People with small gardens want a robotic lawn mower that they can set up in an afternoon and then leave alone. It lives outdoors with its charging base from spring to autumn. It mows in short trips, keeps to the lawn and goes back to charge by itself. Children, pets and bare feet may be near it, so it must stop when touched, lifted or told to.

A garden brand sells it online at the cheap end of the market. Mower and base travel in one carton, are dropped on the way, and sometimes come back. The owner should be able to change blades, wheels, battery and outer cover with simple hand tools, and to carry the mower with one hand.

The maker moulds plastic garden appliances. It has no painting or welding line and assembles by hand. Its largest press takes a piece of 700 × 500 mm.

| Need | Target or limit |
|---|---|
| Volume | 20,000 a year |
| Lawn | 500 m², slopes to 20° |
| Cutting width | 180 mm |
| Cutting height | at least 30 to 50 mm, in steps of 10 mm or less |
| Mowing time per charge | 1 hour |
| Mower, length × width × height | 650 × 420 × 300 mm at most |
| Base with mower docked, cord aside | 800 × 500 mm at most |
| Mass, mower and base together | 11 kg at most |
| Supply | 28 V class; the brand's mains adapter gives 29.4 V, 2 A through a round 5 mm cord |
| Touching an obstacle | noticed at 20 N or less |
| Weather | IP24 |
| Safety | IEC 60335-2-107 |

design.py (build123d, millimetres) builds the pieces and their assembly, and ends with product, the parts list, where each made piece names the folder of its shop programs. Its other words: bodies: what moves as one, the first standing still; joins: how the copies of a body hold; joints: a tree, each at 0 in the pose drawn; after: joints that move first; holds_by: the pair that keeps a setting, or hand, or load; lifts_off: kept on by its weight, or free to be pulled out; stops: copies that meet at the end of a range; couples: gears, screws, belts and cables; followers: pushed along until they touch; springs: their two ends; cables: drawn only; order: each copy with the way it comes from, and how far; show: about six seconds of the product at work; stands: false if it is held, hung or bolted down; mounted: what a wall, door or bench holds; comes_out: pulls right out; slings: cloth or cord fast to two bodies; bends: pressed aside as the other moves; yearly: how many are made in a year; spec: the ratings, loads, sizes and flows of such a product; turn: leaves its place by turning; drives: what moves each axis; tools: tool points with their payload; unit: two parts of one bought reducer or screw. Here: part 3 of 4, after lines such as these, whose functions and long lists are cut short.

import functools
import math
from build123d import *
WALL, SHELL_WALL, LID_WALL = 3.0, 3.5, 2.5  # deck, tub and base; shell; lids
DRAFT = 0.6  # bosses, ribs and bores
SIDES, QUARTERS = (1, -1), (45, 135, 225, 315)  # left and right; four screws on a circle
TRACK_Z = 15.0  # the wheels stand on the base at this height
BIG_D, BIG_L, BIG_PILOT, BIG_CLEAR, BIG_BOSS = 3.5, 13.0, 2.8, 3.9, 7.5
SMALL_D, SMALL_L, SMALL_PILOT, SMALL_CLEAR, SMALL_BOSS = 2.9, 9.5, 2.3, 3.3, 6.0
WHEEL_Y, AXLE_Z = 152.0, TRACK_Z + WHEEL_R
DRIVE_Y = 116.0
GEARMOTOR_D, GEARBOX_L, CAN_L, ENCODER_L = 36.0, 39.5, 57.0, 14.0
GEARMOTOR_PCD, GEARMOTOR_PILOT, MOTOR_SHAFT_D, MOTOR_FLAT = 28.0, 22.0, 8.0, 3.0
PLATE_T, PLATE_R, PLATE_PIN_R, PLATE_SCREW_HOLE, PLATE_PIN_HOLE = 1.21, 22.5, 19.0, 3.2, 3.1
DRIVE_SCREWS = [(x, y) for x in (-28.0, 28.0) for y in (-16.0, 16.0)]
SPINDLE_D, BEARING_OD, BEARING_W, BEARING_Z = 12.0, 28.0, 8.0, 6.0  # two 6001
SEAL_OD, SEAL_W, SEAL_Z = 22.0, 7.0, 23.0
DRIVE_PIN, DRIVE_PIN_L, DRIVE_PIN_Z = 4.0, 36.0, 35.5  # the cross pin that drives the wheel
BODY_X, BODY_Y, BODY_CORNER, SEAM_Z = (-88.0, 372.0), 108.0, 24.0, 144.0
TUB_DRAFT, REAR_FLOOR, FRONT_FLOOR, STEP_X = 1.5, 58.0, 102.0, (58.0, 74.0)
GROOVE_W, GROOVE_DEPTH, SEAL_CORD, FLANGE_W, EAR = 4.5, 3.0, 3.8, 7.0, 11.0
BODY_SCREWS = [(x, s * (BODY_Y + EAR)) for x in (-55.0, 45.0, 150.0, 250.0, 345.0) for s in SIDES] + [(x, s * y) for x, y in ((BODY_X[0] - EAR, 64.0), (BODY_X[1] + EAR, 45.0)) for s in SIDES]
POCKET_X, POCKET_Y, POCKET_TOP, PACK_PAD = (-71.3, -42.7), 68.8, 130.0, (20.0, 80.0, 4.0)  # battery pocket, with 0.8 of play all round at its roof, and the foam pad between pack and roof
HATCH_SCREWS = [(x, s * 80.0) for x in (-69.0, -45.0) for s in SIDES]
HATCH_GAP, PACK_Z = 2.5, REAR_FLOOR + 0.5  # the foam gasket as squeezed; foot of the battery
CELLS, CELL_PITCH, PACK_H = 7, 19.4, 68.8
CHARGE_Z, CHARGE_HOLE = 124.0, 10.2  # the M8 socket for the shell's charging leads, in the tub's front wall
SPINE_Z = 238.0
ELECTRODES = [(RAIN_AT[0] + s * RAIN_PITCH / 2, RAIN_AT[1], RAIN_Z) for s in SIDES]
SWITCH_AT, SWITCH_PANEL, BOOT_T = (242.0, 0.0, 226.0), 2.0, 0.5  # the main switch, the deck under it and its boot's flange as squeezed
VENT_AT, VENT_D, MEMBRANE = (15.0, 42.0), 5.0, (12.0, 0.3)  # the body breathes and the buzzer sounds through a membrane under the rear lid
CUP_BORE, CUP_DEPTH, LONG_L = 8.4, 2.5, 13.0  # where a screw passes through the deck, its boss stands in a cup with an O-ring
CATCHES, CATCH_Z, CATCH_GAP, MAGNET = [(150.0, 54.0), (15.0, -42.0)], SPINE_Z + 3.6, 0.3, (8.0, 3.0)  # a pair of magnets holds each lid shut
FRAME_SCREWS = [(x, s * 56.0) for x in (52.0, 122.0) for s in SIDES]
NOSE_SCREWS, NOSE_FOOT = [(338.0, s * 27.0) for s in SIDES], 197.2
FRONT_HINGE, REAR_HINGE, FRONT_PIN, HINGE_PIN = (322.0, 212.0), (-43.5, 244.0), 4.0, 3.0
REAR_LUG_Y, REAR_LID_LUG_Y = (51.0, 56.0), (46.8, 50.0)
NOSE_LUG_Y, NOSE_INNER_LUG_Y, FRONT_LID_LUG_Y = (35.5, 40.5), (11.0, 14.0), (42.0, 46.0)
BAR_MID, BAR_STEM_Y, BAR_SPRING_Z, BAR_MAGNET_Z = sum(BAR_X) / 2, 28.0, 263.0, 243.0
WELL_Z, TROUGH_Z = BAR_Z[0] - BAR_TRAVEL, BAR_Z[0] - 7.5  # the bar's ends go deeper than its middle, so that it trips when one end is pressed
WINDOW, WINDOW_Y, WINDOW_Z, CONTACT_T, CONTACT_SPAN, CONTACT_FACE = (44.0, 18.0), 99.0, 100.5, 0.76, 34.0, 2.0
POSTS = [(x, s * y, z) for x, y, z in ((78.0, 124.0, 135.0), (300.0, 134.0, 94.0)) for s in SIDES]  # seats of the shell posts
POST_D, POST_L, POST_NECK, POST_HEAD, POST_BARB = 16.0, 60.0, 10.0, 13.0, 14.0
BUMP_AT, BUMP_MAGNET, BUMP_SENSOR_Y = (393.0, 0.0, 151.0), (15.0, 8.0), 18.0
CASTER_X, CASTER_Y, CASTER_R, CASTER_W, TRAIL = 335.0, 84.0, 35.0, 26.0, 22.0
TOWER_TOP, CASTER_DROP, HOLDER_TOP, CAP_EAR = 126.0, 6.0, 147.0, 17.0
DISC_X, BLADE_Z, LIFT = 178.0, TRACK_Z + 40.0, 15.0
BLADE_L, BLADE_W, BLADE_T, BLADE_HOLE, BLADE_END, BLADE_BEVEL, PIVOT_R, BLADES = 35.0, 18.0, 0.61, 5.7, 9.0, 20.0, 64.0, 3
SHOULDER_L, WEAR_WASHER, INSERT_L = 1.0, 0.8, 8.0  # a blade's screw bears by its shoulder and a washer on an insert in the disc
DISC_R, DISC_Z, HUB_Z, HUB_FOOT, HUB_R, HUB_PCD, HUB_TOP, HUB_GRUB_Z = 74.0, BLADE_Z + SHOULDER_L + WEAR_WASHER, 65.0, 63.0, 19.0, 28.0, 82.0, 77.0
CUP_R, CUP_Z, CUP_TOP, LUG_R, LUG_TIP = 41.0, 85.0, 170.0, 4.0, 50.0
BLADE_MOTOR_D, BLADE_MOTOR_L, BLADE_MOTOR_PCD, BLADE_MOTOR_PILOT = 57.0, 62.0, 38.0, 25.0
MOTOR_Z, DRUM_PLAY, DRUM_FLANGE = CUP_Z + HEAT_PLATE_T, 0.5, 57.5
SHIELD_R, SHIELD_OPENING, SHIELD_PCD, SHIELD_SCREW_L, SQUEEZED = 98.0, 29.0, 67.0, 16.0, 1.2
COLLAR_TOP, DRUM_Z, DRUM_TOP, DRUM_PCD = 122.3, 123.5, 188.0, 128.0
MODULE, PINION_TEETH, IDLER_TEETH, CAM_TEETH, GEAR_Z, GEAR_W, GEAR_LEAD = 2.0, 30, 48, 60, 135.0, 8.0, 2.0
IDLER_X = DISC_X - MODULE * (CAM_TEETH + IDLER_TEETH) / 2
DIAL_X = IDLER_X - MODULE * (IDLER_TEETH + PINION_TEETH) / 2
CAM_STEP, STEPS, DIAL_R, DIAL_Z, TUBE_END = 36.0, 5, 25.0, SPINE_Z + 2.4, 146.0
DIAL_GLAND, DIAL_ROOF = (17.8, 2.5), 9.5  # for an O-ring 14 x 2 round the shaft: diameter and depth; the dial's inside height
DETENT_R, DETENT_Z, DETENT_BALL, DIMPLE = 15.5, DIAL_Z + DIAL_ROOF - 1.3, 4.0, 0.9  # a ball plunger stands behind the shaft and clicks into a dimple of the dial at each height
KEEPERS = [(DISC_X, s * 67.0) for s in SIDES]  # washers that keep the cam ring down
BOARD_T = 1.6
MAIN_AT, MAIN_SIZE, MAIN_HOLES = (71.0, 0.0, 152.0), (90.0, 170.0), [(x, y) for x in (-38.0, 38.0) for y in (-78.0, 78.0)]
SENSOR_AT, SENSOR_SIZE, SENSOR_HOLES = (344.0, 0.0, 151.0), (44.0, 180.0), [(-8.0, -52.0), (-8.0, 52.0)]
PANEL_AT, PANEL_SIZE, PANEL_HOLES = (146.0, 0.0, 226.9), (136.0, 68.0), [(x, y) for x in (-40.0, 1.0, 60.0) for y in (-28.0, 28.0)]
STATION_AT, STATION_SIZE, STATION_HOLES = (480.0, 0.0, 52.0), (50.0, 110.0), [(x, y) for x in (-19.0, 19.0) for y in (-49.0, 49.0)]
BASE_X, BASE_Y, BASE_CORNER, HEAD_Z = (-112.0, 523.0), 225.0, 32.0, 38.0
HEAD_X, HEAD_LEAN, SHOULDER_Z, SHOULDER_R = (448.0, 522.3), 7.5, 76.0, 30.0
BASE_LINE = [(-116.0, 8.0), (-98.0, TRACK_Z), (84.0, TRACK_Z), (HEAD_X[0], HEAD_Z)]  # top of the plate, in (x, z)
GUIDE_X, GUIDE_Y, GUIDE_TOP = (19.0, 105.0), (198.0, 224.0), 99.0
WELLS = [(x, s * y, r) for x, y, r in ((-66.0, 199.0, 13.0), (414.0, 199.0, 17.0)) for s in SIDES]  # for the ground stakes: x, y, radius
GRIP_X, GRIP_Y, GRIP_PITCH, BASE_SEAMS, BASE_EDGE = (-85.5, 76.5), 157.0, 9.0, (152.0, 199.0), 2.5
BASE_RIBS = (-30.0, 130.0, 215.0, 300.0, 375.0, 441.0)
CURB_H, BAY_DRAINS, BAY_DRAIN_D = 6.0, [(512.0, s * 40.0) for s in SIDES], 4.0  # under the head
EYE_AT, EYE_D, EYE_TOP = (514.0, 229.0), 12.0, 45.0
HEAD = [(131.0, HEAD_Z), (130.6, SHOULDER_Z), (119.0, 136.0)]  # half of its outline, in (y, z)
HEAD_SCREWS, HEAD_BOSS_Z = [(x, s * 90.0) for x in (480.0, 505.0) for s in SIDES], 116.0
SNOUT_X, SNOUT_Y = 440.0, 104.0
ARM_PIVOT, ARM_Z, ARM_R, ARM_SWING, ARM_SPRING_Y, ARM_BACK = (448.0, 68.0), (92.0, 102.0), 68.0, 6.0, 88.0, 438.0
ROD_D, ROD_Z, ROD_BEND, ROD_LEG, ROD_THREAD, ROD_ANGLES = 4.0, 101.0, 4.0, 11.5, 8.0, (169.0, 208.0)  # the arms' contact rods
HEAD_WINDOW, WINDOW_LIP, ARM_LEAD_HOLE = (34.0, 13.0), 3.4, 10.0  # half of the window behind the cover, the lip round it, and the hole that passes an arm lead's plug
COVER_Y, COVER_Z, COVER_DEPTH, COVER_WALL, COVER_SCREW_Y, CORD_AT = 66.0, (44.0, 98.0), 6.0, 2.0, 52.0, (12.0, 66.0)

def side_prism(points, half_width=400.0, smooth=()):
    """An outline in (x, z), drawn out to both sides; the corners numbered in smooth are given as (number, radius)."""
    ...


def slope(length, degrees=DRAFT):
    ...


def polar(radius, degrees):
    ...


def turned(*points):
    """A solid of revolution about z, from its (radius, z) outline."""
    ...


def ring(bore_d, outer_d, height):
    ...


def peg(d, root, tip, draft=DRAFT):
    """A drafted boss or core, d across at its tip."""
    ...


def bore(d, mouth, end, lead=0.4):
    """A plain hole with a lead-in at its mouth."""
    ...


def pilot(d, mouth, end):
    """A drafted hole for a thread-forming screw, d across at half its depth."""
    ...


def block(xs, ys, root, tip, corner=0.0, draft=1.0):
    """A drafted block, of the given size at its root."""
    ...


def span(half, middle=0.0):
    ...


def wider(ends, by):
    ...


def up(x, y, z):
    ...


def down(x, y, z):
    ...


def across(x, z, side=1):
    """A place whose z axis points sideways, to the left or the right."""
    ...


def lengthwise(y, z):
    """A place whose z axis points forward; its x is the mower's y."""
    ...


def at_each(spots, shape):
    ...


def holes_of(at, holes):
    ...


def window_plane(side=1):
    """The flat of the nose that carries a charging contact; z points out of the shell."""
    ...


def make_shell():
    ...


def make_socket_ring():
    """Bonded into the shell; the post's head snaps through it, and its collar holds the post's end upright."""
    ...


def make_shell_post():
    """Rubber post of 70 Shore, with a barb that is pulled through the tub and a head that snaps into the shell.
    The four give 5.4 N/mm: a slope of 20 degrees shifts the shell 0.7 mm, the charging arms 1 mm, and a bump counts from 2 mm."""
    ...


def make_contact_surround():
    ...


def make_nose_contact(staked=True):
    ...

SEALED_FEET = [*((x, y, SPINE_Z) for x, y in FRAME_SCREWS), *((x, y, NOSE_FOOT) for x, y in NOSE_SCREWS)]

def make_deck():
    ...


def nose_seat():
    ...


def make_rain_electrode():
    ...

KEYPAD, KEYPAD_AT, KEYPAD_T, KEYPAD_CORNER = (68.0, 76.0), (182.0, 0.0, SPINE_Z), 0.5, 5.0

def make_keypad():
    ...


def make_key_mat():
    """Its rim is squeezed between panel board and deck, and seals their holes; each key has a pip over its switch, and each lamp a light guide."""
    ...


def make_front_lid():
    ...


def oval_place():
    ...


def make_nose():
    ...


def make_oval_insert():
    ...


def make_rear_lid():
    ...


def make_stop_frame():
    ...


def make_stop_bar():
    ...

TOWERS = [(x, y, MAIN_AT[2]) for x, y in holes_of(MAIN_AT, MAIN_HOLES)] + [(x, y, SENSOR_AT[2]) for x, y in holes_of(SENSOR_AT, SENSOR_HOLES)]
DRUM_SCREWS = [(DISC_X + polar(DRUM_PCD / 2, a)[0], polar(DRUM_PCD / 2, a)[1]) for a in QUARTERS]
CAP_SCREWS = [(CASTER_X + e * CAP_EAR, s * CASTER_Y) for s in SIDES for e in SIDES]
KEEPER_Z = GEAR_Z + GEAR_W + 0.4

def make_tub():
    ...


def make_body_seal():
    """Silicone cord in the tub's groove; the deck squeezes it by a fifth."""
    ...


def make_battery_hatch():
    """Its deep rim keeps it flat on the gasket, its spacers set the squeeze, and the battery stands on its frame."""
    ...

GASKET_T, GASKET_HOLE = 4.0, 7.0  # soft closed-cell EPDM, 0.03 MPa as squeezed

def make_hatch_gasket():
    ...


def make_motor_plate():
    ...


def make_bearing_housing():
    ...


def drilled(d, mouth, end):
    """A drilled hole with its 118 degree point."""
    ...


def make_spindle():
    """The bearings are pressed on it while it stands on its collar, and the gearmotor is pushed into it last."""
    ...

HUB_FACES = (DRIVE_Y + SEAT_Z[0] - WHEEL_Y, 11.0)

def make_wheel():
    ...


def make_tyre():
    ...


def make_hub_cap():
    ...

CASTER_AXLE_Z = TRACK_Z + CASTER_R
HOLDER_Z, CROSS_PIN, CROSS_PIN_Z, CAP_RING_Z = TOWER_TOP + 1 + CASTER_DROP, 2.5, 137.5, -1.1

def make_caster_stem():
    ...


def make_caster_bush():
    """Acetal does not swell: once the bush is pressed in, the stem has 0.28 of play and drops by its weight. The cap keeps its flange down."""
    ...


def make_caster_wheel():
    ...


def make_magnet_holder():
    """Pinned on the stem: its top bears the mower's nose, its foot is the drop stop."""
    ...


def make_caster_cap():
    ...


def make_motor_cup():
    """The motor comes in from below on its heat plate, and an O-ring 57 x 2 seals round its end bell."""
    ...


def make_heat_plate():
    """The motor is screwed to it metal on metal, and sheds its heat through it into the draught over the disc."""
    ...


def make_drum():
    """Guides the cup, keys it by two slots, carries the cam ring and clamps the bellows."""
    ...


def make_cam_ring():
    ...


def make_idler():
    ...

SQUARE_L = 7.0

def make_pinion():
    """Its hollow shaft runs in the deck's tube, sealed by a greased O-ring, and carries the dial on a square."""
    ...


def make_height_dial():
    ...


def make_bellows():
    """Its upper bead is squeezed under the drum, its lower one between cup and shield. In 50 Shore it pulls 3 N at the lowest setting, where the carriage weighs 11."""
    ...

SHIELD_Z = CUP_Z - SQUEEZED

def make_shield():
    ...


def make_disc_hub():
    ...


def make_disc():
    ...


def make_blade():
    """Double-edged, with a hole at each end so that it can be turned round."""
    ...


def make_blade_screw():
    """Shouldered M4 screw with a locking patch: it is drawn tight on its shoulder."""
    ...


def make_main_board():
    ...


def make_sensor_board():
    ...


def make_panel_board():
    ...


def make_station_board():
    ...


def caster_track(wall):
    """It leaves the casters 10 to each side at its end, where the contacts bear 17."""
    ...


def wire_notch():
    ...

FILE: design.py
def base_body(wall):
    """The base plate with its two shoulders as one solid; with a wall, the room under it."""
    top, step = SHOULDER_Z - wall, [(x + wall * (k == 3), z - wall) for k, (x, z) in enumerate(BASE_LINE)]
    guides = [block(wider(GUIDE_X, -wall), sorted(s * y for y in wider(GUIDE_Y, -wall)), 8, GUIDE_TOP - wall, 4 - wall, 1.2) for s in SIDES]
    with BuildPart() as body:
        with BuildSketch(Plane.XY.offset(-wall)) as plan:
            with Locations((sum(BASE_X) / 2, 0)):
                Rectangle(BASE_X[1] - BASE_X[0] - 2 * wall, 2 * (BASE_Y - wall))
            fillet(plan.vertices().group_by(Axis.X)[0], BASE_CORNER - wall)
        extrude(amount=90, taper=1)
        add(side_prism([*step, (head_face_x(top) + wall, top), (530, top), (530, -10), (step[0][0], -10)], smooth=[(2, 100 + wall), (3, 9 + wall), (4, 3.5 - wall * 0.7)]), mode=Mode.INTERSECT)
        if not wall:
            fillet(body.edges().filter_by(lambda e: e.bounding_box().min.Z > 1 and e.bounding_box().max.Z < top - 1 and (abs(e.center().Y) > BASE_Y - BASE_CORNER or e.center().X < BASE_X[0] + 1)), BASE_EDGE)
        with BuildSketch(Plane.YZ.offset(-200)):
            with Locations((0, top + 0.2)):
                RectangleRounded(2 * (BASE_Y - 0.5 - wall), 200, SHOULDER_R - wall, align=(Align.CENTER, Align.MAX))
            with Locations((0, 20)):
                Rectangle(2 * BASE_Y + 10, 2 * (top - SHOULDER_R + wall - 20))
            Rectangle(2 * BASE_Y + 10, 20)
        extrude(amount=800, mode=Mode.INTERSECT)
        add([block((430, 540), span(HEAD[0][0] + 0.3 + wall), HEAD_Z - wall, 90, draft=-DRAFT), caster_track(wall)], mode=Mode.SUBTRACT)  # with the bay of the head
        add([*(guide if wall else guide.fillet(2, guide.edges().group_by(Axis.Z)[-1]) for guide in guides), *at_each(HEAD_SCREWS, peg(15 - 2 * wall, 20, HEAD_BOSS_Z - wall, 1))])
        add([peg(2 * (r - 0.6 + wall * 0.75), 45, WALL - wall * 1.5, 1).moved(Location((x, y))) for x, y, r in WELLS], mode=Mode.SUBTRACT)
    return body.part


@functools.cache
def base_room():
    """The room under the plate, between its ribs."""
    with BuildPart() as room:
        add(base_body(WALL))
        add([*(block((BASE_X[0] - 9, BASE_RIBS[-1]), span(1.3, s * y), HEAD_Z, 0, draft=DRAFT) for y in (CASTER_Y - 20, WHEEL_Y) for s in SIDES),
             *(block(span(1.3, x), span(BASE_Y + 9), HEAD_Z, 0, draft=DRAFT) for x in BASE_RIBS)], mode=Mode.SUBTRACT)
    return room.part


@functools.cache
def make_base_plate():
    eyes, bosses = [(EYE_AT[0], s * EYE_AT[1]) for s in SIDES], holes_of(STATION_AT, STATION_HOLES)
    grooves = [(GRIP_X[0] + k * GRIP_PITCH, s * GRIP_Y) for k in range(round((GRIP_X[1] - GRIP_X[0]) / GRIP_PITCH) + 1) for s in SIDES]  # grip for the wheels
    seams = [(x, TRACK_Z + (HEAD_Z - TRACK_Z) * (x - BASE_LINE[2][0]) / (BASE_LINE[3][0] - BASE_LINE[2][0])) for x in BASE_SEAMS]
    curb = (head_face_x(HEAD_Z + CURB_H) + WALL + 0.2, HEAD_X[1] - WALL - 0.3), span(HEAD[0][0] - WALL - 0.3)
    with BuildPart() as plate:
        add(base_body(0))
        add(block(*curb, HEAD_Z, HEAD_Z + CURB_H, 2) - block(*(wider(ends, -2) for ends in curb), HEAD_Z + CURB_H, HEAD_Z))  # the curb that places the head and keeps water out of it
        add([*at_each(eyes, peg(EYE_D, 0, EYE_TOP)), *(block(span(EYE_D / 2 + slope(EYE_TOP), x), (y, math.copysign(BASE_Y - 2, y)), 0, EYE_TOP, draft=DRAFT) for x, y in eyes),
             *at_each(bosses, peg(SMALL_BOSS, HEAD_Z - 1, STATION_AT[2]))])
        add([base_room(), wire_notch()], mode=Mode.SUBTRACT)
        add([*at_each(eyes, peg(6.5, 0, EYE_TOP)), *at_each([well[:2] for well in WELLS], bore(11, WALL, 0)), *at_each(HEAD_SCREWS, bore(BIG_CLEAR, HEAD_BOSS_Z, HEAD_BOSS_Z - WALL, 0.2)),
             *at_each(bosses, pilot(SMALL_PILOT, STATION_AT[2], HEAD_Z)), *at_each(BAY_DRAINS, bore(BAY_DRAIN_D, HEAD_Z, HEAD_Z - WALL)), *at_each(grooves, block(span(2.2), span(21), TRACK_Z, TRACK_Z - 1, draft=20)),
             *(block(span(0.8, x), sorted((s * 120, s * 230)), z + 0.5, z - 0.5, draft=10) for x, z in seams for s in SIDES)], mode=Mode.SUBTRACT)
    return plate.part


def head_face_x(z):
    """The side of the head that faces the mower leans back."""
    return HEAD_X[0] + slope(z - HEAD_Z, HEAD_LEAN)


def head_body(wall):
    half = [(y - wall, z - wall * (k == 2) - (k == 0) * 5) for k, (y, z) in enumerate(HEAD)]
    with BuildPart() as body:
        with BuildSketch(Plane.YZ.offset(HEAD_X[0] - 10)) as outline:
            Polygon(*half, *[(-y, z) for y, z in half[::-1]], align=None)
            fillet(outline.vertices().group_by(Axis.Y)[-1], 26 - wall)
        extrude(amount=100)
        add(side_prism([(HEAD_X[0] + wall - slope(10, HEAD_LEAN), HEAD_Z - 10), (HEAD_X[1] - wall + slope(10, 1), HEAD_Z - 10), (HEAD_X[1] - wall - slope(120, 1), HEAD_Z + 120), (head_face_x(HEAD_Z + 120) + wall, HEAD_Z + 120)]), mode=Mode.INTERSECT)
        if not wall:
            fillet([e for f in body.faces().filter_by(lambda f: abs(f.normal_at().X) > 0.9) for e in f.edges() if e.center().Z > HEAD_Z], 1.4)
    return body.part


ARM_MID, LEAD_Z = sum(ARM_Z) / 2, ARM_Z[0] - 14
SNOUT_H = (ARM_Z[1] - ARM_Z[0]) / 2 + 0.3
SPRING_SEAT_X, COVER_X = 454.5, HEAD_X[1] - slope(sum(COVER_Z) / 2 - HEAD_Z, 1)


def head_window():
    return block(span(HEAD_WINDOW[0]), span(HEAD_WINDOW[1], CORD_AT[1]), COVER_X - WALL - 3, COVER_X + WINDOW_LIP, 3, -1).moved(lengthwise(0, 0))


def head_moulding():
    with BuildPart() as head:
        add(head_body(0))
        with Locations(lengthwise(0, ARM_MID)):  # the snout that the arms swing in
            add(block(span(SNOUT_Y), span(SNOUT_H + WALL + 0.4), SPRING_SEAT_X + 4.5, SNOUT_X, 6, DRAFT))
            add(block(span(SNOUT_Y - WALL), span(SNOUT_H + 0.2), SNOUT_X, SPRING_SEAT_X + 4, 2, DRAFT) - head_body(0).moved(lengthwise(0, ARM_MID).inverse()), mode=Mode.SUBTRACT)
            add(block(span(1.2), span(SNOUT_H + 1), SPRING_SEAT_X + 3, SNOUT_X + 0.5, draft=DRAFT))
        for s in SIDES:  # seats and pegs for the springs, and bosses for the cover
            with Locations(lengthwise(s * ARM_SPRING_Y, ARM_MID)):
                add([peg(8.6, SPRING_SEAT_X + 2.5, SPRING_SEAT_X), peg(4.2, SPRING_SEAT_X, SPRING_SEAT_X - 4)])
            with Locations(lengthwise(s * COVER_SCREW_Y, sum(COVER_Z) / 2)):
                add(peg(SMALL_BOSS + 0.5, COVER_X - 1, COVER_X + COVER_DEPTH - COVER_WALL))
                add(bore(SMALL_PILOT, COVER_X + COVER_DEPTH - COVER_WALL, COVER_X - 4), mode=Mode.SUBTRACT)
        with Locations(lengthwise(0, CORD_AT[1])):  # a lip leads the rain that gets behind the cover round the window
            add(block(span(HEAD_WINDOW[0] + 2), span(HEAD_WINDOW[1] + 2), COVER_X - 1, COVER_X + WINDOW_LIP, 5))
        add(head_body(WALL), mode=Mode.SUBTRACT)
        with Locations(*HEAD_SCREWS):
            add(peg(BIG_BOSS, HEAD[2][1] - 1, HEAD_BOSS_Z))
            add(pilot(BIG_PILOT, HEAD_BOSS_Z, HEAD[2][1] - WALL), mode=Mode.SUBTRACT)
        split(bisect_by=Plane.XY.offset(HEAD_Z), keep=Keep.TOP)
        add(head_window(), mode=Mode.SUBTRACT)
        add(block((470, 515), span(41), HEAD[2][1] + 1, HEAD[2][1] - 0.4, 2), mode=Mode.SUBTRACT)  # field for the label
        for s in SIDES:
            add(peg(ARM_LEAD_HOLE, SNOUT_X, SPRING_SEAT_X + 4).moved(lengthwise(s * ARM_PIVOT[1], LEAD_Z)), mode=Mode.SUBTRACT)
    return head.part


def make_head():
    with BuildPart() as head:
        add(head_moulding())
        with Locations(*[(ARM_PIVOT[0], s * ARM_PIVOT[1], ARM_MID) for s in SIDES]):
            Cylinder(HINGE_PIN / 2 + 0.1, 24, mode=Mode.SUBTRACT)
    return head.part


RELIEF_HOLE, RELIEF_FLATS, GROMMET_HOLE = 10.0, 9.0, 8.0


def cover_place():
    return lengthwise(0, sum(COVER_Z) / 2) * Location((0, 0, COVER_X))


def cover_drain():
    """A notch in the cover's lowest edge."""
    return block(span(5), span(2, (COVER_Z[0] - COVER_Z[1]) / 2 + 1), -1, 2.5, draft=5)


def make_terminal_cover():
    half = (COVER_Z[1] - COVER_Z[0]) / 2
    with BuildPart() as cover:
        add(block(span(COVER_Y), span(half), -1, COVER_DEPTH, 6, 8))
        fillet(cover.edges().group_by(Axis.Z)[-1], 2)
        add(block(span(COVER_Y - COVER_WALL), span(half - COVER_WALL), -1, COVER_DEPTH - COVER_WALL, 4, 8), mode=Mode.SUBTRACT)
        split(bisect_by=Plane.XY.rotated((-1, 0, 0)), keep=Keep.TOP)
        add(cover_drain(), mode=Mode.SUBTRACT)
        with Locations((COVER_SCREW_Y, 0), (-COVER_SCREW_Y, 0)):
            add(bore(SMALL_CLEAR, COVER_DEPTH, 0, 0.2), mode=Mode.SUBTRACT)
        with BuildSketch(), Locations((0, CORD_AT[1] - sum(COVER_Z) / 2)):  # for the cord's bushing, with its two flats, and the grommet of the boundary wires
            with Locations((CORD_AT[0], 0)):
                Circle(RELIEF_HOLE / 2)
                Rectangle(RELIEF_HOLE, RELIEF_FLATS, mode=Mode.INTERSECT)
            with Locations((-CORD_AT[0], 0)):
                Circle(GROMMET_HOLE / 2)
        extrude(amount=COVER_DEPTH, mode=Mode.SUBTRACT)
    return cover.part


def arm_centre():
    """Centre of the left arm's curve, on which its rod touches the mower's contact."""
    plane = window_plane()
    off = plane.origin + plane.z_dir * (CONTACT_FACE + ROD_D / 2)
    centre = off + plane.y_dir * (ROD_Z - off.Z) / plane.y_dir.Z + Vector(plane.z_dir.X, plane.z_dir.Y).normalized() * ARM_R
    return centre.X, centre.Y


def on_arm(radius, degrees):
    return tuple(Vector(arm_centre()) + Vector(polar(radius, degrees)))[:2]


ROD_HALF, ARM_TAIL = (ROD_ANGLES[1] - ROD_ANGLES[0]) / 2, 16.0


def rod_place(side):
    return Location((arm_centre()[0], side * arm_centre()[1], ROD_Z), side * sum(ROD_ANGLES) / 2)


def rod_leg(way):
    """Where a leg of the rod comes down, about the centre of its curve."""
    return Vector(polar(ARM_R, way * ROD_HALF)) + Vector(polar(ROD_BEND, way * (ROD_HALF + 90)))


def make_contact_rod():
    """An arc with a leg turned down and threaded M4 at each end; two nuts clamp the lead's ring terminal on the inner leg."""
    with BuildPart() as contact:
        with BuildLine() as path:
            ThreePointArc(*(polar(ARM_R, a) for a in (-ROD_HALF, 0, ROD_HALF)))
            for way in SIDES:
                foot = rod_leg(way) - Vector(0, 0, ROD_BEND)
                TangentArc(polar(ARM_R, way * ROD_HALF), foot, tangent=polar(1, way * (ROD_HALF + 90)))
                Line(foot, foot - Vector(0, 0, ROD_LEG))
        with BuildSketch(Plane(foot - Vector(0, 0, ROD_LEG))):
            Circle(ROD_D / 2)
        sweep(path=path.wire())
        chamfer(contact.edges().group_by(Axis.Z)[0], 0.4)
    return contact.part

def arm_face():
    """The left arm in plan: a crescent, a boss at the pivot and a tail that is its stop."""
    (px, py), face = ARM_PIVOT, ARM_R - ROD_D / 2 - 0.05
    tail = head_face_x(ARM_Z[0]) - ARM_TAIL * math.sin(math.radians(ARM_SWING)) + 0.12
    front = [on_arm(face, a) for a in (162, 190, 228)]
    back = [(tail - 4, py - ARM_TAIL), (tail, py - ARM_TAIL), (tail, py), (px - 1, ARM_SPRING_Y - 6), (ARM_BACK, ARM_SPRING_Y - 5.5), (ARM_BACK, ARM_SPRING_Y + 6)]
    with BuildSketch(Plane.XY.offset(ARM_Z[0])) as plan:
        with BuildLine():
            ThreePointArc(*front)
            Polyline(front[2], *back)
            ThreePointArc(back[-1], on_arm(face - 13, 180), on_arm(face - 7, 162))
            Line(on_arm(face - 7, 162), front[0])
        make_face()
        fillet(plan.vertices().sort_by(Axis.Y)[-2:], 2.5)
        fillet([plan.vertices().sort_by_distance((*corner, 0))[0] for corner in (front[2], back[-2], back[-1])], 1)
    return plan.sketch


def arm_hollow():
    """Pockets from below, round the boss of the pivot."""
    with BuildPart() as hollow:
        with BuildSketch(Plane.XY.offset(ARM_Z[0])):
            add(arm_face().moved(Location((0, 0, -ARM_Z[0]))))
            offset(amount=-2.2)
            with Locations(ARM_PIVOT):
                Circle(HINGE_PIN / 2 + 2, mode=Mode.SUBTRACT)
        extrude(amount=ARM_Z[1] - ARM_Z[0] - 2.4, dir=(0, 0, 1), taper=1)
    return hollow.part


@functools.cache
def make_left_arm():
    low, ledge = ARM_Z[0], ROD_Z - ROD_BEND
    legs = [tuple((rod_place(1) * Location(rod_leg(way))).position)[:2] for way in SIDES]
    with BuildPart() as arm:
        extrude(arm_face(), ARM_Z[1] - low, dir=(0, 0, 1), taper=1)
        add(arm_hollow(), mode=Mode.SUBTRACT)
        add([*at_each(legs, peg(ROD_D + 3.6, low, ledge, 1)),  # ears for the rod
             block((ARM_BACK - 1, ARM_BACK + 4), span(2, ARM_SPRING_Y), ARM_MID - 1.4, ARM_MID + 1.4)])  # the spring's peg
        add([*at_each(legs, turned((0, low), (ROD_D / 2 + 0.05, low), (ROD_D / 2 + 0.05, ledge), (0, ledge))), *at_each([ARM_PIVOT], bore(HINGE_PIN - 0.1, ARM_Z[1], low, 0.3))], mode=Mode.SUBTRACT)
    return arm.part


def make_right_arm():
    with BuildPart() as arm:
        add(make_left_arm().mirror(Plane.XZ))
    return arm.part


# ---------------------------------------------------------------- bought parts
def screw(d, length, head_d, head_h, point, socket=0.0):
    """A pan or button head screw, with a cross recess or a hexagon socket."""
    with BuildPart() as part:
        with BuildSketch(Plane.XZ):
            Polygon((0, -length), (d * 0.1 if point else d * 0.39, -length), (d / 2, (d * 0.8 if point else d * 0.12) - length), (d / 2, 0), (head_d / 2, 0), (head_d / 2, head_h * (0.2 if socket else 0.5)), (head_d * 0.42, head_h * 0.75), (head_d * 0.3, head_h), (0, head_h), align=None)
        revolve(axis=Axis.Z)
        with BuildSketch(Plane.XY.offset(head_h)):
            if socket:
                RegularPolygon(socket / 2, 6, major_radius=False)
            else:
                Rectangle(head_d * 0.5, d * 0.2)
                Rectangle(d * 0.2, head_d * 0.5)
        extrude(amount=-head_h * 0.6, mode=Mode.SUBTRACT)
    return part.part


def rod(d, length):
    return turned((0, 0), (d / 2 - 0.2, 0), (d / 2, 0.2), (d / 2, length - 0.2), (d / 2 - 0.2, length), (0, length))


def o_ring(bore_d, cord):
    with BuildPart() as part:
        Torus((bore_d + cord) / 2, cord / 2)
    return part.part


def make_set_screw():
    with BuildPart() as part:
        add(turned((0, -5), (1.5, -5), (2, -4.5), (2, 0), (0, 0)))
        with BuildSketch():
            RegularPolygon(1, 6, major_radius=False)
        extrude(amount=-2, mode=Mode.SUBTRACT)
    return part.part


CARRIER, ARMATURE = (27.0, 12.0, 36.0), (25.0, -GEARBOX_L - 8, -GEARBOX_L - CAN_L + 12)  # diameter and both ends


def make_gearbox():
    with BuildPart() as box:
        Cylinder(GEARMOTOR_D / 2, GEARBOX_L, align=(Align.CENTER, Align.CENTER, Align.MAX))
        chamfer(box.edges(), 0.4)
        Cylinder(GEARMOTOR_PILOT / 2, 2.5, align=(Align.CENTER, Align.CENTER, Align.MIN))
        with PolarLocations(GEARMOTOR_PCD / 2, 4, 45):
            Cylinder(1.5, 14, mode=Mode.SUBTRACT)
        add(turned((0, 3), (4.1, 3), (4.1, -CARRIER[1]), (14.5, -CARRIER[1]), (14.5, -CARRIER[2]), (5, -CARRIER[2]), (5, -GEARBOX_L), (0, -GEARBOX_L)), mode=Mode.SUBTRACT)
    return box.part


PLUG_Z = -GEARBOX_L - CAN_L - ENCODER_L / 2


def make_drive_motor():
    end = -GEARBOX_L - CAN_L
    with BuildPart() as motor:
        add(turned((0, -GEARBOX_L), (17.9, -GEARBOX_L), (17.9, end + 1), (16.9, end), (16.1, end), (16.1, end - ENCODER_L), (0, end - ENCODER_L)))
        r, front, back = ARMATURE[0] / 2 + 0.5, ARMATURE[1] + 0.1, ARMATURE[2] - 0.1
        add(turned((0, -GEARBOX_L), (1.7, -GEARBOX_L), (1.7, front), (r, front), (r, back), (1.7, back), (1.7, PLUG_Z + 2), (7, PLUG_Z + 2), (7, PLUG_Z - 2), (0, PLUG_Z - 2)), mode=Mode.SUBTRACT)
        with Locations((-12.5, 0, PLUG_Z)):  # six-way socket on the encoder's cap
            Box(8, 15, 5)
        with Locations((-15, 0, PLUG_Z)):
            Box(4, 13, 3.6, mode=Mode.SUBTRACT)
    return motor.part


def flatted_shaft(start, end, flat):
    with BuildPart() as shaft:
        add(rod(MOTOR_SHAFT_D, end - start).moved(Location((0, 0, start))))
        with Locations((MOTOR_FLAT + 4, 0, sum(flat) / 2)):
            Box(8, 8, flat[1] - flat[0], mode=Mode.SUBTRACT)
    return shaft.part


def make_drive_rotor():
    """Sun pinion, armature and the encoder's magnet on one shaft; the teeth are left plain."""
    d, front, back = ARMATURE
    return turned((0, 5.5 - CARRIER[2]), (4, 5.5 - CARRIER[2]), (4, -CARRIER[2]), (1.6, -CARRIER[2]), (1.6, front), (d / 2, front), (d / 2, back), (1.6, back), (1.6, PLUG_Z + 1.5), (6.5, PLUG_Z + 1.5), (6.5, PLUG_Z - 1.5), (0, PLUG_Z - 1.5))


def make_drive_shaft():
    """The output shaft with the planet stages behind it, as one."""
    d, front, back = CARRIER
    with BuildPart() as shaft:
        add([flatted_shaft(-front - 1, 20, (5, 20)), turned((0, -front - 0.1), (d / 2, -front - 0.1), (d / 2, 0.1 - back), (4.3, 0.1 - back), (4.3, 6 - back), (0, 6 - back))])
    return shaft.part


def make_shaft_seal():
    r, h, w = SPINDLE_D / 2, (SEAL_OD - SPINDLE_D) / 2, SEAL_W
    case = [(0.93, 0), (1, 0.1), (1, 0.9), (0.93, 1), (0.76, 1), (0.72, 0.95), (0.72, 0.28)]
    lip = [(0.3, 0.28), (0.25, 0.42), (0.3, 0.56), (0.36, 0.8), (0.3, 0.95), (0.23, 0.95), (0, 0.72), (0.205, 0.28), (0.22, 0)]
    return turned(*[(r + a * h, b * w) for a, b in case], *[(r + a * w, b * w) for a, b in lip])


def make_blade_motor():
    """Brushless, 57 frame; its face is on z = 0 and its shaft points down."""
    r = BLADE_MOTOR_D / 2
    with BuildPart() as motor:
        add(turned((0, -2), (BLADE_MOTOR_PILOT / 2, -2), (BLADE_MOTOR_PILOT / 2, 0), (r - 0.5, 0), (r, 0.5), (r, 12), (r - 0.5, 12), (r - 0.5, BLADE_MOTOR_L - 14), (r, BLADE_MOTOR_L - 14), (r, BLADE_MOTOR_L - 2), (r - 2, BLADE_MOTOR_L), (0, BLADE_MOTOR_L)))
        with PolarLocations(BLADE_MOTOR_PCD / 2, 4, 45):
            Cylinder(2, 18, mode=Mode.SUBTRACT)
        add(turned((0, -3), (4.1, -3), (4.1, 14), (14.5, 14), (14.5, 46), (4.1, 46), (4.1, 56), (0, 56)), mode=Mode.SUBTRACT)
    return motor.part


SHAFT_END, SHAFT_TAP = HUB_FOOT - MOTOR_Z, 12.0


def make_blade_rotor():
    with BuildPart() as rotor:
        add([flatted_shaft(SHAFT_END, 55.9, (SHAFT_END, SHAFT_END + 18)), turned((0, 14.1), (14, 14.1), (14, 45.9), (0, 45.9))])
        add(drilled(4, SHAFT_END, SHAFT_END + SHAFT_TAP), mode=Mode.SUBTRACT)
    return rotor.part


PACK_SOCKET, PACK_HOLDER = 5.0, 8.0


def make_battery():
    """Seven 18650 cells between two holders, with the protection board along one side and a socket on top."""
    with BuildPart() as pack:
        with BuildSketch():
            with Locations((-3.7, 0)), GridLocations(0, CELL_PITCH, 1, CELLS):
                Circle(CELL_PITCH / 2 + 0.2)
            with Locations((5, 0)):
                RectangleRounded(17.2, CELL_PITCH * (CELLS - 0.6), 2)
        extrude(amount=PACK_H)
        for z in (0, PACK_H - PACK_HOLDER):
            add(block(span(13.6), span(CELL_PITCH * CELLS / 2 + 0.2), z, z + PACK_HOLDER, 2.5, 0))
        with Locations((0, POCKET_Y - 14, PACK_H)):
            Box(7, 11, 2 * PACK_SOCKET)
    return pack.part


def make_axle_cap():
    return turned((3.95, 1.1), (7.6, 0), (8, 0), (8, 2.2), (6.2, 4.6), (3.2, 6), (0, 6.3), (0, 5.9), (3.1, 5.6), (5.9, 4.3), (7.6, 2.1), (7.6, 0.3), (3.95, 1.4))


def make_axle_ring():
    return turned((3.95, 1), (6, 0), (7.7, 0), (7.7, 0.3), (6.1, 0.3), (3.95, 1.3))


def make_grommet(hole, panel, wires):
    """A blind grommet, whose skin is pierced for wires of 2."""
    groove = hole / 2
    with BuildPart() as grommet:
        add(turned((0, 1.8), (groove + 1.2, 1.8), (groove + 2, 1), (groove + 2, 0), (groove, 0), (groove, -panel), (groove + 1.4, -panel), (groove + 1.4, -panel - 0.8), (groove, -panel - 1.8),
                   (groove - 1.5, -panel - 1.8), (groove - 1.5, 1), (0, 1)))
        with GridLocations(LEAD_PITCH, 0, wires, 1):
            Cylinder(1, 4, mode=Mode.SUBTRACT)
    return grommet.part


def make_cord_bushing():
    """Two halves, drawn closed, that grip the cord and snap behind the cover."""
    r = RELIEF_HOLE / 2
    with BuildPart() as bushing:
        add(turned((2.5, 0), (2.5, -8.4), (r - 0.9, -8.4), (r + 0.5, -COVER_WALL - 0.1), (r - 0.1, -COVER_WALL - 0.1), (r - 0.1, 0)))
        Box(20, RELIEF_FLATS - 0.2, 20, mode=Mode.INTERSECT)
        add(turned((2.5, 0), (6.5, 0), (6.5, 4.8), (5.7, 5.6), (2.5, 5.6)))
        Box(20, RELIEF_FLATS + 2.4, 20, mode=Mode.INTERSECT)
        Box(20, 0.3, 8.4, align=(Align.CENTER, Align.CENTER, Align.MAX), mode=Mode.SUBTRACT)
    return bushing.part


def hexagon(across_flats, z, height):
    with BuildPart() as prism:
        with BuildSketch(Plane.XY.offset(z)):
            RegularPolygon(across_flats / 2, 6, major_radius=False)
        extrude(amount=height)
    return prism.part


SOCKET_SEAL, SOCKET_TAIL, PLUG_ELBOW, PLUG_ARM, LEAD_PITCH = 0.8, 15.0, 19.0, 24.0, 2.6  # the M8 socket's ring as squeezed, and its solder ends; its angled plug; two wires side by side
NUT_H, WAVE_T, TERMINAL_T, TERMINAL_END = 2.0, 0.5, 0.75, (17.0, 0.0, 1.65)  # thin nut and wave washer M4; ring terminal, and where its wire leaves


def make_charge_socket():
    """Its flange stands on z = 0."""
    return turned((0, -SOCKET_TAIL), (2.4, -SOCKET_TAIL), (2.4, -12), (5, -12), (5, 0), (6.5, 0), (6.5, 2.6), (6.1, 3), (4, 3), (4, -4), (2.7, -4), (2.7, 2.5), (0, 2.5))


def make_charge_plug():
    """Body and threaded ring as one; its cable leaves along x."""
    with BuildPart() as plug:
        add(turned((0, 7), (2.8, 7), (2.8, 0), (3.6, 0), (4, 0.4), (4, 6.5), (5, 6.5), (5, 11), (6.2, 11), (6.2, PLUG_ELBOW), (0, PLUG_ELBOW)))
        with Locations((0, 0, PLUG_ELBOW)):
            Sphere(6.25)
        with Locations(lengthwise(0, PLUG_ELBOW)):
            add(turned((0, 0), (6.1, 0), (6.1, PLUG_ARM - 10), (5.4, PLUG_ARM - 10), (5.4, PLUG_ARM), (2.5, PLUG_ARM), (2.5, PLUG_ARM - 6), (0, PLUG_ARM - 6)))
    return plug.part


def make_nut(d, across_flats, height):
    with BuildPart() as nut:
        add(hexagon(across_flats, 0, height))
        add(turned((d / 2, 0), (across_flats / 2, 0), (across_flats * 0.58, 0.43), (across_flats * 0.58, height - 0.43), (across_flats / 2, height), (d / 2, height)), mode=Mode.INTERSECT)
    return nut.part


def make_ring_terminal():
    with BuildPart() as terminal:
        with BuildSketch():
            Circle(4)
            Rectangle(8, 2.8, align=(Align.MIN, Align.CENTER))
            Circle(2.15, mode=Mode.SUBTRACT)
        extrude(amount=TERMINAL_T)
        with Locations(lengthwise(*TERMINAL_END[1:])):
            add(turned((0, 7), (2.15, 7), (2.15, TERMINAL_END[0]), (1.1, TERMINAL_END[0]), (1.1, 11), (0, 11)))
    return terminal.part


def make_detent_body():
    """Its flange stands on z = 0, and its rolled lip keeps the ball."""
    r = DETENT_BALL / 2
    return turned((0, -5), (2.2, -5), (2.5, -4.6), (2.5, 0), (2.8, 0), (2.8, 1), (r - 0.14, 1), (r - 0.14, 0.8), (r + 0.05, 0.8), (r + 0.05, -4.5), (0, -4.5))


def make_detent_ball():
    with BuildPart() as ball:
        Sphere(DETENT_BALL / 2)
    return ball.part


def make_switch_boot():
    """Its flange is squeezed between the switch's bezel and the deck."""
    return turned((10, -BOOT_T - 0.06), (12.4, -BOOT_T - 0.06), (12.4, 2), (8.4, 5.8), (0, 6.4), (0, 5.8), (8.1, 5.2), (11.6, 1.8), (11.6, 0.06), (10, 0.06))


def make_switch_body():
    with BuildPart() as body:
        add(turned((0, -14), (9.85, -14), (9.85, 0), (11.5, 0), (11.5, 1), (10.5, 2), (0, 2)))
        with BuildSketch(Plane.XZ):  # sprung wings
            Polygon((8.8, -0.8), (9.6, -0.8), (9.6, -SWITCH_PANEL - BOOT_T), (10.7, -2.9), (9.6, -13), (8.8, -13), align=None)
            mirror(about=Plane.YZ)
        extrude(amount=2.5, both=True)
        Sphere(8.5, mode=Mode.SUBTRACT)
        with Locations((0, 3.5, -17.5), (0, -3.5, -17.5)):
            Box(4.8, 0.8, 9)
    return body.part


def make_switch_rocker():
    with BuildPart() as rocker:
        Sphere(8.3)
        split(bisect_by=Plane.XY.offset(-4), keep=Keep.TOP)
        split(bisect_by=Plane.XY.rotated((10, 0, 0)).offset(3), keep=Keep.BOTTOM)
    return rocker.part


# Springs: wire, outside, active coils, free length, fitted length
STOP_SPRING, ARM_SPRING = (0.7, 10.0, 5, 19.0, BAR_SPRING_Z - WELL_Z), (0.7, 7.0, 9, 22.0, SPRING_SEAT_X - ARM_BACK)


def make_stop_spring():
    return ring(STOP_SPRING[1] - 2 * STOP_SPRING[0], STOP_SPRING[1], STOP_SPRING[4])


def make_arm_spring():
    return ring(ARM_SPRING[1] - 2 * ARM_SPRING[0], ARM_SPRING[1], ARM_SPRING[4])


# ---------------------------------------------------------------- assembly
def drive_place(side, z=0.0):
    return across(0, AXLE_Z, side) * Location((0, 0, DRIVE_Y + z), 90 - 90 * side)


def wheel_place(side, z=0.0):
    return drive_place(side, WHEEL_Y - DRIVE_Y + z)


def caster_axle(side, y=0.0):
    return across(CASTER_X - TRAIL, CASTER_AXLE_Z, -1) * up(0, 0, y - side * CASTER_Y)


def on_disc(radius, degrees, z):
    return up(DISC_X, 0, 0) * Rot(0, 0, degrees) * up(radius, 0, z)


def on_stud(side, drop):
    """On the inner leg of a contact rod, so far under its arm; x points to where the lead leaves."""
    leg = (rod_place(side) * Location(rod_leg(side))).position
    return Location((leg.X, leg.Y, ARM_Z[0] - drop), -80 * side) * FLIP


def arm_grommet(side):
    return Location((head_face_x(LEAD_Z), side * ARM_PIVOT[1], LEAD_Z), (0, HEAD_LEAN - 90, 0))


FLIP = Rot(180, 0, 0)
BLADE_ANGLES = [k * 360 / BLADES for k in range(BLADES)]
POCKET_MID = sum(POCKET_X) / 2
HATCH_Z = REAR_FLOOR - HATCH_GAP
SWITCH_PLACE = up(*SWITCH_AT) * up(0, 0, BOOT_T)
CHARGE_PLACE = Location((BODY_X[1] - slope(SEAM_Z - CHARGE_Z, TUB_DRAFT), 0, CHARGE_Z), (0, 90 + TUB_DRAFT, 0))
PLUG_PLACE = CHARGE_PLACE * up(0, 0, SOCKET_SEAL - 3.5)
DETENT_AT = DIAL_X - DETENT_R, 0, DIAL_Z + DIAL_ROOF + DIMPLE - DETENT_BALL / 2 / math.sin(math.radians(60))  # the ball, seated in its dimple

if __name__ == "__main__":
    big_screw, small_screw = screw(BIG_D, BIG_L, 6.6, 2.9, True), screw(SMALL_D, SMALL_L, 5.5, 2.4, True)
    long_screw, large_washer, wear_washer, insert = screw(SMALL_D, LONG_L, 5.5, 2.4, True), ring(4.3, 12, 1), ring(4.3, 9, WEAR_WASHER), turned((2, 0), (2.5, 0), (2.5, -INSERT_L), (2, -INSERT_L))
    m3_screw, m4_screw, m5_screw = screw(3, 6, 5.6, 2.4, False), screw(4, 10, 8, 3.1, False), screw(5, 8, 9.5, 2.75, False, 3)
    small_washer, wheel_washer, keeper_washer, wave_washer = ring(3.2, 9, 0.8), ring(5.3, 15, 1), ring(4.3, 16, 1.2), ring(4.3, 9, WAVE_T)
    set_screw, magnet, arm_pin, front_pin, rear_pin = make_set_screw(), rod(*MAGNET), rod(HINGE_PIN, 16), rod(FRONT_PIN, 40), rod(HINGE_PIN, 22)
    gearbox, drive_motor, drive_rotor, drive_shaft = make_gearbox(), make_drive_motor(), make_drive_rotor(), make_drive_shaft()
    inner_ring, outer_ring, shaft_seal = ring(SPINDLE_D, 17.1, BEARING_W), ring(17.3, BEARING_OD, BEARING_W), make_shaft_seal()
    motor_plate, housing, spindle, wheel, tyre, hub_cap = make_motor_plate(), make_bearing_housing(), make_spindle(), make_wheel(), make_tyre(), make_hub_cap()
    stem, caster_wheel, holder, caster_cap, bush, axle_cap = make_caster_stem(), make_caster_wheel(), make_magnet_holder(), make_caster_cap(), make_caster_bush(), make_axle_cap()
    axle_ring, caster_pin, drive_o_ring, cap_o_ring, boss_o_ring = make_axle_ring(), rod(CROSS_PIN, 14), o_ring(45, 2), o_ring(15, 1.5), o_ring(SMALL_BOSS, 1.5)
    post, socket, surround, contact, electrode = make_shell_post(), make_socket_ring(), make_contact_surround(), make_nose_contact(), make_rain_electrode()
    blade, blade_screw, contact_rod, stop_spring, arm_spring = make_blade(), make_blade_screw(), make_contact_rod(), make_stop_spring(), make_arm_spring()
    shield_screw, drive_pin, rod_nut, terminal, lead_grommet = screw(BIG_D, SHIELD_SCREW_L, 6.6, 2.9, True), rod(DRIVE_PIN, DRIVE_PIN_L), make_nut(ROD_D, 7, NUT_H), make_ring_terminal(), make_grommet(ARM_LEAD_HOLE, WALL, 1)
    assembly = Compound(children=[
        Location() * make_base_plate(),  # Base plate-1
        Location() * make_head(),  # Head-1
        *[down(x, y, HEAD_BOSS_Z - WALL) * big_screw for x, y in HEAD_SCREWS],  # Head screw
        up(*STATION_AT) * make_station_board(),  # Station board-1
        *[up(x, y, STATION_AT[2] + BOARD_T) * small_screw for x, y in holes_of(STATION_AT, STATION_HOLES)],  # Station screw
        cover_place() * make_terminal_cover(),  # Terminal cover-1
        *[cover_place() * up(s * COVER_SCREW_Y, 0, COVER_DEPTH) * small_screw for s in SIDES],  # Cover screw
        lengthwise(*CORD_AT) * up(0, 0, COVER_X + COVER_DEPTH) * make_cord_bushing(),  # Cord bushing-1
        lengthwise(-CORD_AT[0], CORD_AT[1]) * up(0, 0, COVER_X + COVER_DEPTH) * make_grommet(GROMMET_HOLE, COVER_WALL, 2),  # Grommet-1
        *[arm_grommet(s) * lead_grommet for s in SIDES],  # Arm grommet
        Location() * make_left_arm(),  # Left charging arm-1
        Location() * make_right_arm(),  # Right charging arm-1
        *[rod_place(s) * contact_rod for s in SIDES],  # Contact rod
        *[on_stud(s, drop) * rod_nut for s in SIDES for drop in (0, NUT_H + TERMINAL_T + WAVE_T)],  # Rod nut
        *[on_stud(s, NUT_H + TERMINAL_T) * wave_washer for s in SIDES],  # Rod washer
        *[on_stud(s, NUT_H) * terminal for s in SIDES],  # Ring terminal
        *[up(ARM_PIVOT[0], s * ARM_PIVOT[1], ARM_MID - 8) * arm_pin for s in SIDES],  # Arm pin
        *[lengthwise(s * ARM_SPRING_Y, ARM_MID) * up(0, 0, ARM_BACK) * arm_spring for s in SIDES],  # Arm spring
        Location() * make_tub(),  # Tub-1
        up(0, 0, SEAM_Z - GROOVE_DEPTH / 2) * make_body_seal(),  # Body seal-1
        Location() * make_deck(),  # Deck-1
        *[up(x, y, SEAM_Z + WALL) * big_screw for x, y in BODY_SCREWS],  # Body screw
        CHARGE_PLACE * up(0, 0, SOCKET_SEAL) * make_charge_socket(),  # Charge socket-1
        CHARGE_PLACE * up(0, 0, (SOCKET_SEAL - 1) / 2) * ring(CHARGE_HOLE, 13, 1),  # Socket seal-1
        CHARGE_PLACE * down(0, 0, -WALL) * make_nut(10, 12, 2.5),  # Socket nut-1
        PLUG_PLACE * make_charge_plug(),  # Charge plug-1
        up(POCKET_MID, 0, PACK_Z + PACK_H) * block(span(PACK_PAD[0] / 2), span(PACK_PAD[1] / 2), 0, PACK_PAD[2], draft=0),  # Battery pad-1
        up(POCKET_MID, 0, PACK_Z) * make_battery(),  # Battery-1
        up(POCKET_MID, 0, HATCH_Z) * make_battery_hatch(),  # Battery hatch-1
        up(POCKET_MID, 0, HATCH_Z - (GASKET_T - HATCH_GAP) / 2) * make_hatch_gasket(),  # Hatch gasket-1
        *[down(x, y, HATCH_Z - WALL) * big_screw for x, y in HATCH_SCREWS],  # Hatch screw
        *[drive_place(s) * gearbox for s in SIDES],  # Drive gearbox
        *[drive_place(s) * drive_motor for s in SIDES],  # Drive motor
        *[drive_place(s) * drive_rotor for s in SIDES],  # Drive rotor
        *[drive_place(s) * drive_shaft for s in SIDES],  # Drive shaft
        *[drive_place(s) * motor_plate for s in SIDES],  # Motor plate
        *[drive_place(s) * up(*polar(GEARMOTOR_PCD / 2, a), PLATE_T) * m3_screw for s in SIDES for a in QUARTERS],  # Gearmotor screw
        *[drive_place(s) * spindle for s in SIDES],  # Spindle
        *[drive_place(s) * lengthwise(0, DRIVE_PIN_Z) * up(0, 0, -DRIVE_PIN_L / 2) * drive_pin for s in SIDES],  # Drive pin
        *[drive_place(s) * housing for s in SIDES],  # Bearing housing
        *[drive_place(s, BEARING_Z + k * BEARING_W) * inner_ring for s in SIDES for k in (0, 1)],  # Bearing inner ring
        *[drive_place(s, BEARING_Z + k * BEARING_W) * outer_ring for s in SIDES for k in (0, 1)],  # Bearing outer ring
        *[drive_place(s, SEAL_Z + SEAL_W) * FLIP * shaft_seal for s in SIDES],  # Shaft seal
        *[drive_place(s, -5.2) * drive_o_ring for s in SIDES],  # Drive O-ring
        *[drive_place(s) * up(x, y, WALL) * big_screw for s in SIDES for x, y in DRIVE_SCREWS],  # Drive screw
        *[wheel_place(s) * wheel for s in SIDES],  # Wheel
        *[wheel_place(s) * tyre for s in SIDES],  # Tyre
        *[wheel_place(s, HUB_FACES[1]) * wheel_washer for s in SIDES],  # Wheel washer
        *[wheel_place(s, HUB_FACES[1] + 1) * m5_screw for s in SIDES],  # Wheel screw
        *[wheel_place(s) * hub_cap for s in SIDES],  # Hub cap
        *[up(CASTER_X, s * CASTER_Y, TOWER_TOP) * bush for s in SIDES],  # Caster bush
        *[up(CASTER_X, s * CASTER_Y, 0) * stem for s in SIDES],  # Caster stem
        *[caster_axle(s) * caster_wheel for s in SIDES],  # Caster wheel
        *[caster_axle(s, CASTER_W / 2 + 0.4) * axle_cap for s in SIDES],  # Axle cap
        *[caster_axle(s, -CASTER_W / 2 - 0.4) * FLIP * axle_ring for s in SIDES],  # Axle ring
        *[up(CASTER_X, s * CASTER_Y, HOLDER_Z) * holder for s in SIDES],  # Magnet holder
        *[up(CASTER_X, s * CASTER_Y, HOLDER_TOP - 3.2) * magnet for s in SIDES],  # Lift magnet
        *[across(CASTER_X, CROSS_PIN_Z) * up(0, 0, s * CASTER_Y - 7) * caster_pin for s in SIDES],  # Caster pin
        *[up(CASTER_X, s * CASTER_Y, TOWER_TOP) * caster_cap for s in SIDES],  # Caster cap
        *[up(CASTER_X, s * CASTER_Y, TOWER_TOP + CAP_RING_Z) * cap_o_ring for s in SIDES],  # Cap O-ring
        *[up(x, y, TOWER_TOP + WALL) * big_screw for x, y in CAP_SCREWS],  # Cap screw
        up(DISC_X, 0, 0) * make_bellows(),  # Bellows-1
        up(DISC_X, 0, 0) * make_drum(),  # Drum-1
        *[up(x, y, DRUM_Z + WALL) * big_screw for x, y in DRUM_SCREWS],  # Drum screw
        up(DISC_X, 0, 0) * make_cam_ring(),  # Cam ring-1
        Location((IDLER_X, 0, GEAR_Z), 180 / IDLER_TEETH) * make_idler(),  # Idler-1
        *[up(x, y, KEEPER_Z) * keeper_washer for x, y in (*KEEPERS, (IDLER_X, 0))],  # Keeper washer
        *[up(x, y, KEEPER_Z + 1.2) * big_screw for x, y in KEEPERS],  # Keeper screw
        up(IDLER_X, 0, KEEPER_Z + 1.2) * small_screw,  # Idler screw-1
        up(DIAL_X, 0, 0) * make_pinion(),  # Pinion-1
        up(DIAL_X, 0, DIAL_Z - DIAL_GLAND[1] + 0.7) * o_ring(14, 2),  # Dial O-ring-1
        up(*DETENT_AT[:2], DETENT_Z) * make_detent_body(),  # Detent-1
        up(*DETENT_AT) * make_detent_ball(),  # Detent ball-1
        up(DIAL_X, 0, DIAL_Z) * make_height_dial(),  # Height dial-1
        up(DIAL_X, 0, DIAL_Z + SQUARE_L + 0.2) * large_washer,  # Dial washer-1
        up(DIAL_X, 0, DIAL_Z + SQUARE_L + 1.2) * small_screw,  # Dial screw-1
        up(DISC_X, 0, 0) * make_motor_cup(),  # Motor cup-1
        up(DISC_X, 0, MOTOR_Z + 1.7) * o_ring(BLADE_MOTOR_D, 2),  # Motor O-ring-1
        up(DISC_X, 0, MOTOR_Z) * make_blade_motor(),  # Blade motor-1
        up(DISC_X, 0, MOTOR_Z) * make_blade_rotor(),  # Blade rotor-1
        up(DISC_X, 0, CUP_Z) * make_heat_plate(),  # Heat plate-1
        *[on_disc(BLADE_MOTOR_PCD / 2, a, CUP_Z) * FLIP * m4_screw for a in QUARTERS],  # Blade motor screw
        up(DISC_X, 0, 0) * make_shield(),  # Shield-1
        *[on_disc(SHIELD_PCD / 2, a, SHIELD_Z - 2.6) * FLIP * shield_screw for a in BLADE_ANGLES],  # Shield screw
        up(DISC_X, 0, 0) * make_disc_hub(),  # Disc hub-1
        lengthwise(0, HUB_GRUB_Z) * up(0, 0, DISC_X + MOTOR_FLAT + 5) * set_screw,  # Set screw-1
        down(DISC_X, 0, HUB_FOOT) * large_washer,  # Hub washer-1
        down(DISC_X, 0, HUB_FOOT - 1) * m4_screw,  # Hub screw-1
        up(DISC_X, 0, 0) * make_disc(),  # Disc-1
        *[on_disc(HUB_PCD / 2, a + 60, HUB_Z - WALL) * FLIP * m4_screw for a in BLADE_ANGLES],  # Disc screw
        *[on_disc(PIVOT_R, a, BLADE_Z + 0.02) * blade for a in BLADE_ANGLES],  # Blade
        *[on_disc(PIVOT_R, a, BLADE_Z) * FLIP * blade_screw for a in BLADE_ANGLES],  # Blade screw
        *[on_disc(PIVOT_R, a, DISC_Z - WEAR_WASHER) * wear_washer for a in BLADE_ANGLES],  # Blade washer
        *[on_disc(PIVOT_R, a, DISC_Z) * FLIP * insert for a in BLADE_ANGLES],  # Blade insert
        up(*MAIN_AT) * make_main_board(),  # Main board-1
        up(*SENSOR_AT) * make_sensor_board(),  # Sensor board-1
        *[up(x, y, z + BOARD_T) * small_screw for x, y, z in TOWERS],  # Board screw
        up(*PANEL_AT) * make_panel_board(),  # Panel board-1
        *[down(x, y, PANEL_AT[2]) * small_screw for x, y in holes_of(PANEL_AT, PANEL_HOLES)],  # Panel screw
        up(*KEYPAD_AT) * make_keypad(),  # Keypad-1
        Location() * make_key_mat(),  # Key mat-1
        SWITCH_PLACE * make_switch_body(),  # Main switch-1
        SWITCH_PLACE * make_switch_rocker(),  # Switch rocker-1
        SWITCH_PLACE * make_switch_boot(),  # Switch boot-1
        *[up(*spot) * electrode for spot in ELECTRODES],  # Rain electrode
        Location() * make_stop_frame(),  # Stop frame-1
        *[up(x, y, z + CUP_DEPTH / 2) * boss_o_ring for x, y, z in SEALED_FEET],  # Boss O-ring
        *[down(x, y, SPINE_Z - WALL) * long_screw for x, y in FRAME_SCREWS],  # Frame screw
        *[down(x, y, CATCH_Z) * magnet for x, y in CATCHES],  # Deck magnet
        *[up(x, y, CATCH_Z + CATCH_GAP) * magnet for x, y in CATCHES],  # Lid magnet
        up(*VENT_AT, SPINE_Z) * turned((0, 0), (MEMBRANE[0] / 2, 0), (MEMBRANE[0] / 2, MEMBRANE[1]), (0, MEMBRANE[1])),  # Vent membrane-1
        Location() * make_stop_bar(),  # Stop bar-1
        up(BAR_MID, 0, BAR_MAGNET_Z) * magnet,  # Stop magnet-1
        *[up(BAR_MID, s * BAR_STEM_Y, WELL_Z) * stop_spring for s in SIDES],  # Stop spring
        *[down(BAR_MID, s * BAR_STEM_Y, WELL_Z - 2) * small_washer for s in SIDES],  # Stop washer
        *[down(BAR_MID, s * BAR_STEM_Y, WELL_Z - 2.8) * small_screw for s in SIDES],  # Stop screw
        Location() * make_nose(),  # Nose-1
        oval_place() * make_oval_insert(),  # Oval insert-1
        *[down(x, y, nose_seat()) * long_screw for x, y in NOSE_SCREWS],  # Nose screw
        Location() * make_front_lid(),  # Front lid-1
        *[across(*FRONT_HINGE, s) * up(0, 0, NOSE_INNER_LUG_Y[0] - 2.5) * front_pin for s in SIDES],  # Front hinge pin
        Location() * make_rear_lid(),  # Rear lid-1

        *[across(*REAR_HINGE, s) * up(0, 0, REAR_LID_LUG_Y[0] - 2.5) * rear_pin for s in SIDES],  # Rear hinge pin
        *[up(*seat) * post for seat in POSTS],  # Shell post
        Location() * make_shell(),  # Shell-1
        *[up(x, y, z + POST_L) * socket for x, y, z in POSTS],  # Socket ring
        up(*BUMP_AT) * rod(*BUMP_MAGNET),  # Bump magnet-1
        *[window_plane(s).location * surround for s in SIDES],  # Contact surround
        *[window_plane(s).location * contact for s in SIDES],  # Nose contact
    ])


def copies(name, *numbers):
    return [f"{name}-{n}" for n in numbers]


def first(name, count):
    return copies(name, *range(1, count + 1))


def made(name, material, finish, **more):
    return {name: {"folder": name.lower().replace(" ", "_"), "material": material, "finish": finish, **more}}


def bought(what, *names, **more):
    return {name: {"bought": what, **more} for name in names}


def tapped(d, pitch, spots, z0, z1):
    return [{"male": False, "d": d, "pitch": pitch, "from": [x, y, z0], "to": [x, y, z1]} for x, y in spots]


def threaded(d, pitch, spots, z0, z1):
    return [{**thread, "male": True} for thread in tapped(d, pitch, spots, z0, z1)]


def set_screw_thread(radius, z):
    return {"male": False, "d": 4, "pitch": 0.7, "from": [radius, 0, z], "to": [MOTOR_SHAFT_D / 2, 0, z]}


def put(names, way, travel, **more):
    return {"put": [names] if isinstance(names, str) else names, "from": list(way), "travel": travel, **more}


def group(name, start, *steps):
    return {"group": name, "steps": [{"put": [start] if isinstance(start, str) else start}, *steps]}


def hinge(name, on, at, axis, moves=None, **more):
    return {"name": name, "type": "hinge", "on": on, "moves": moves or name, "at": list(at), "axis": list(axis), **more}


def slide(name, on, moves, at, axis, ends, **more):
    return {"name": name, "type": "slide", "on": on, "moves": moves, "at": list(at), "axis": list(axis), "range": list(ends), **more}
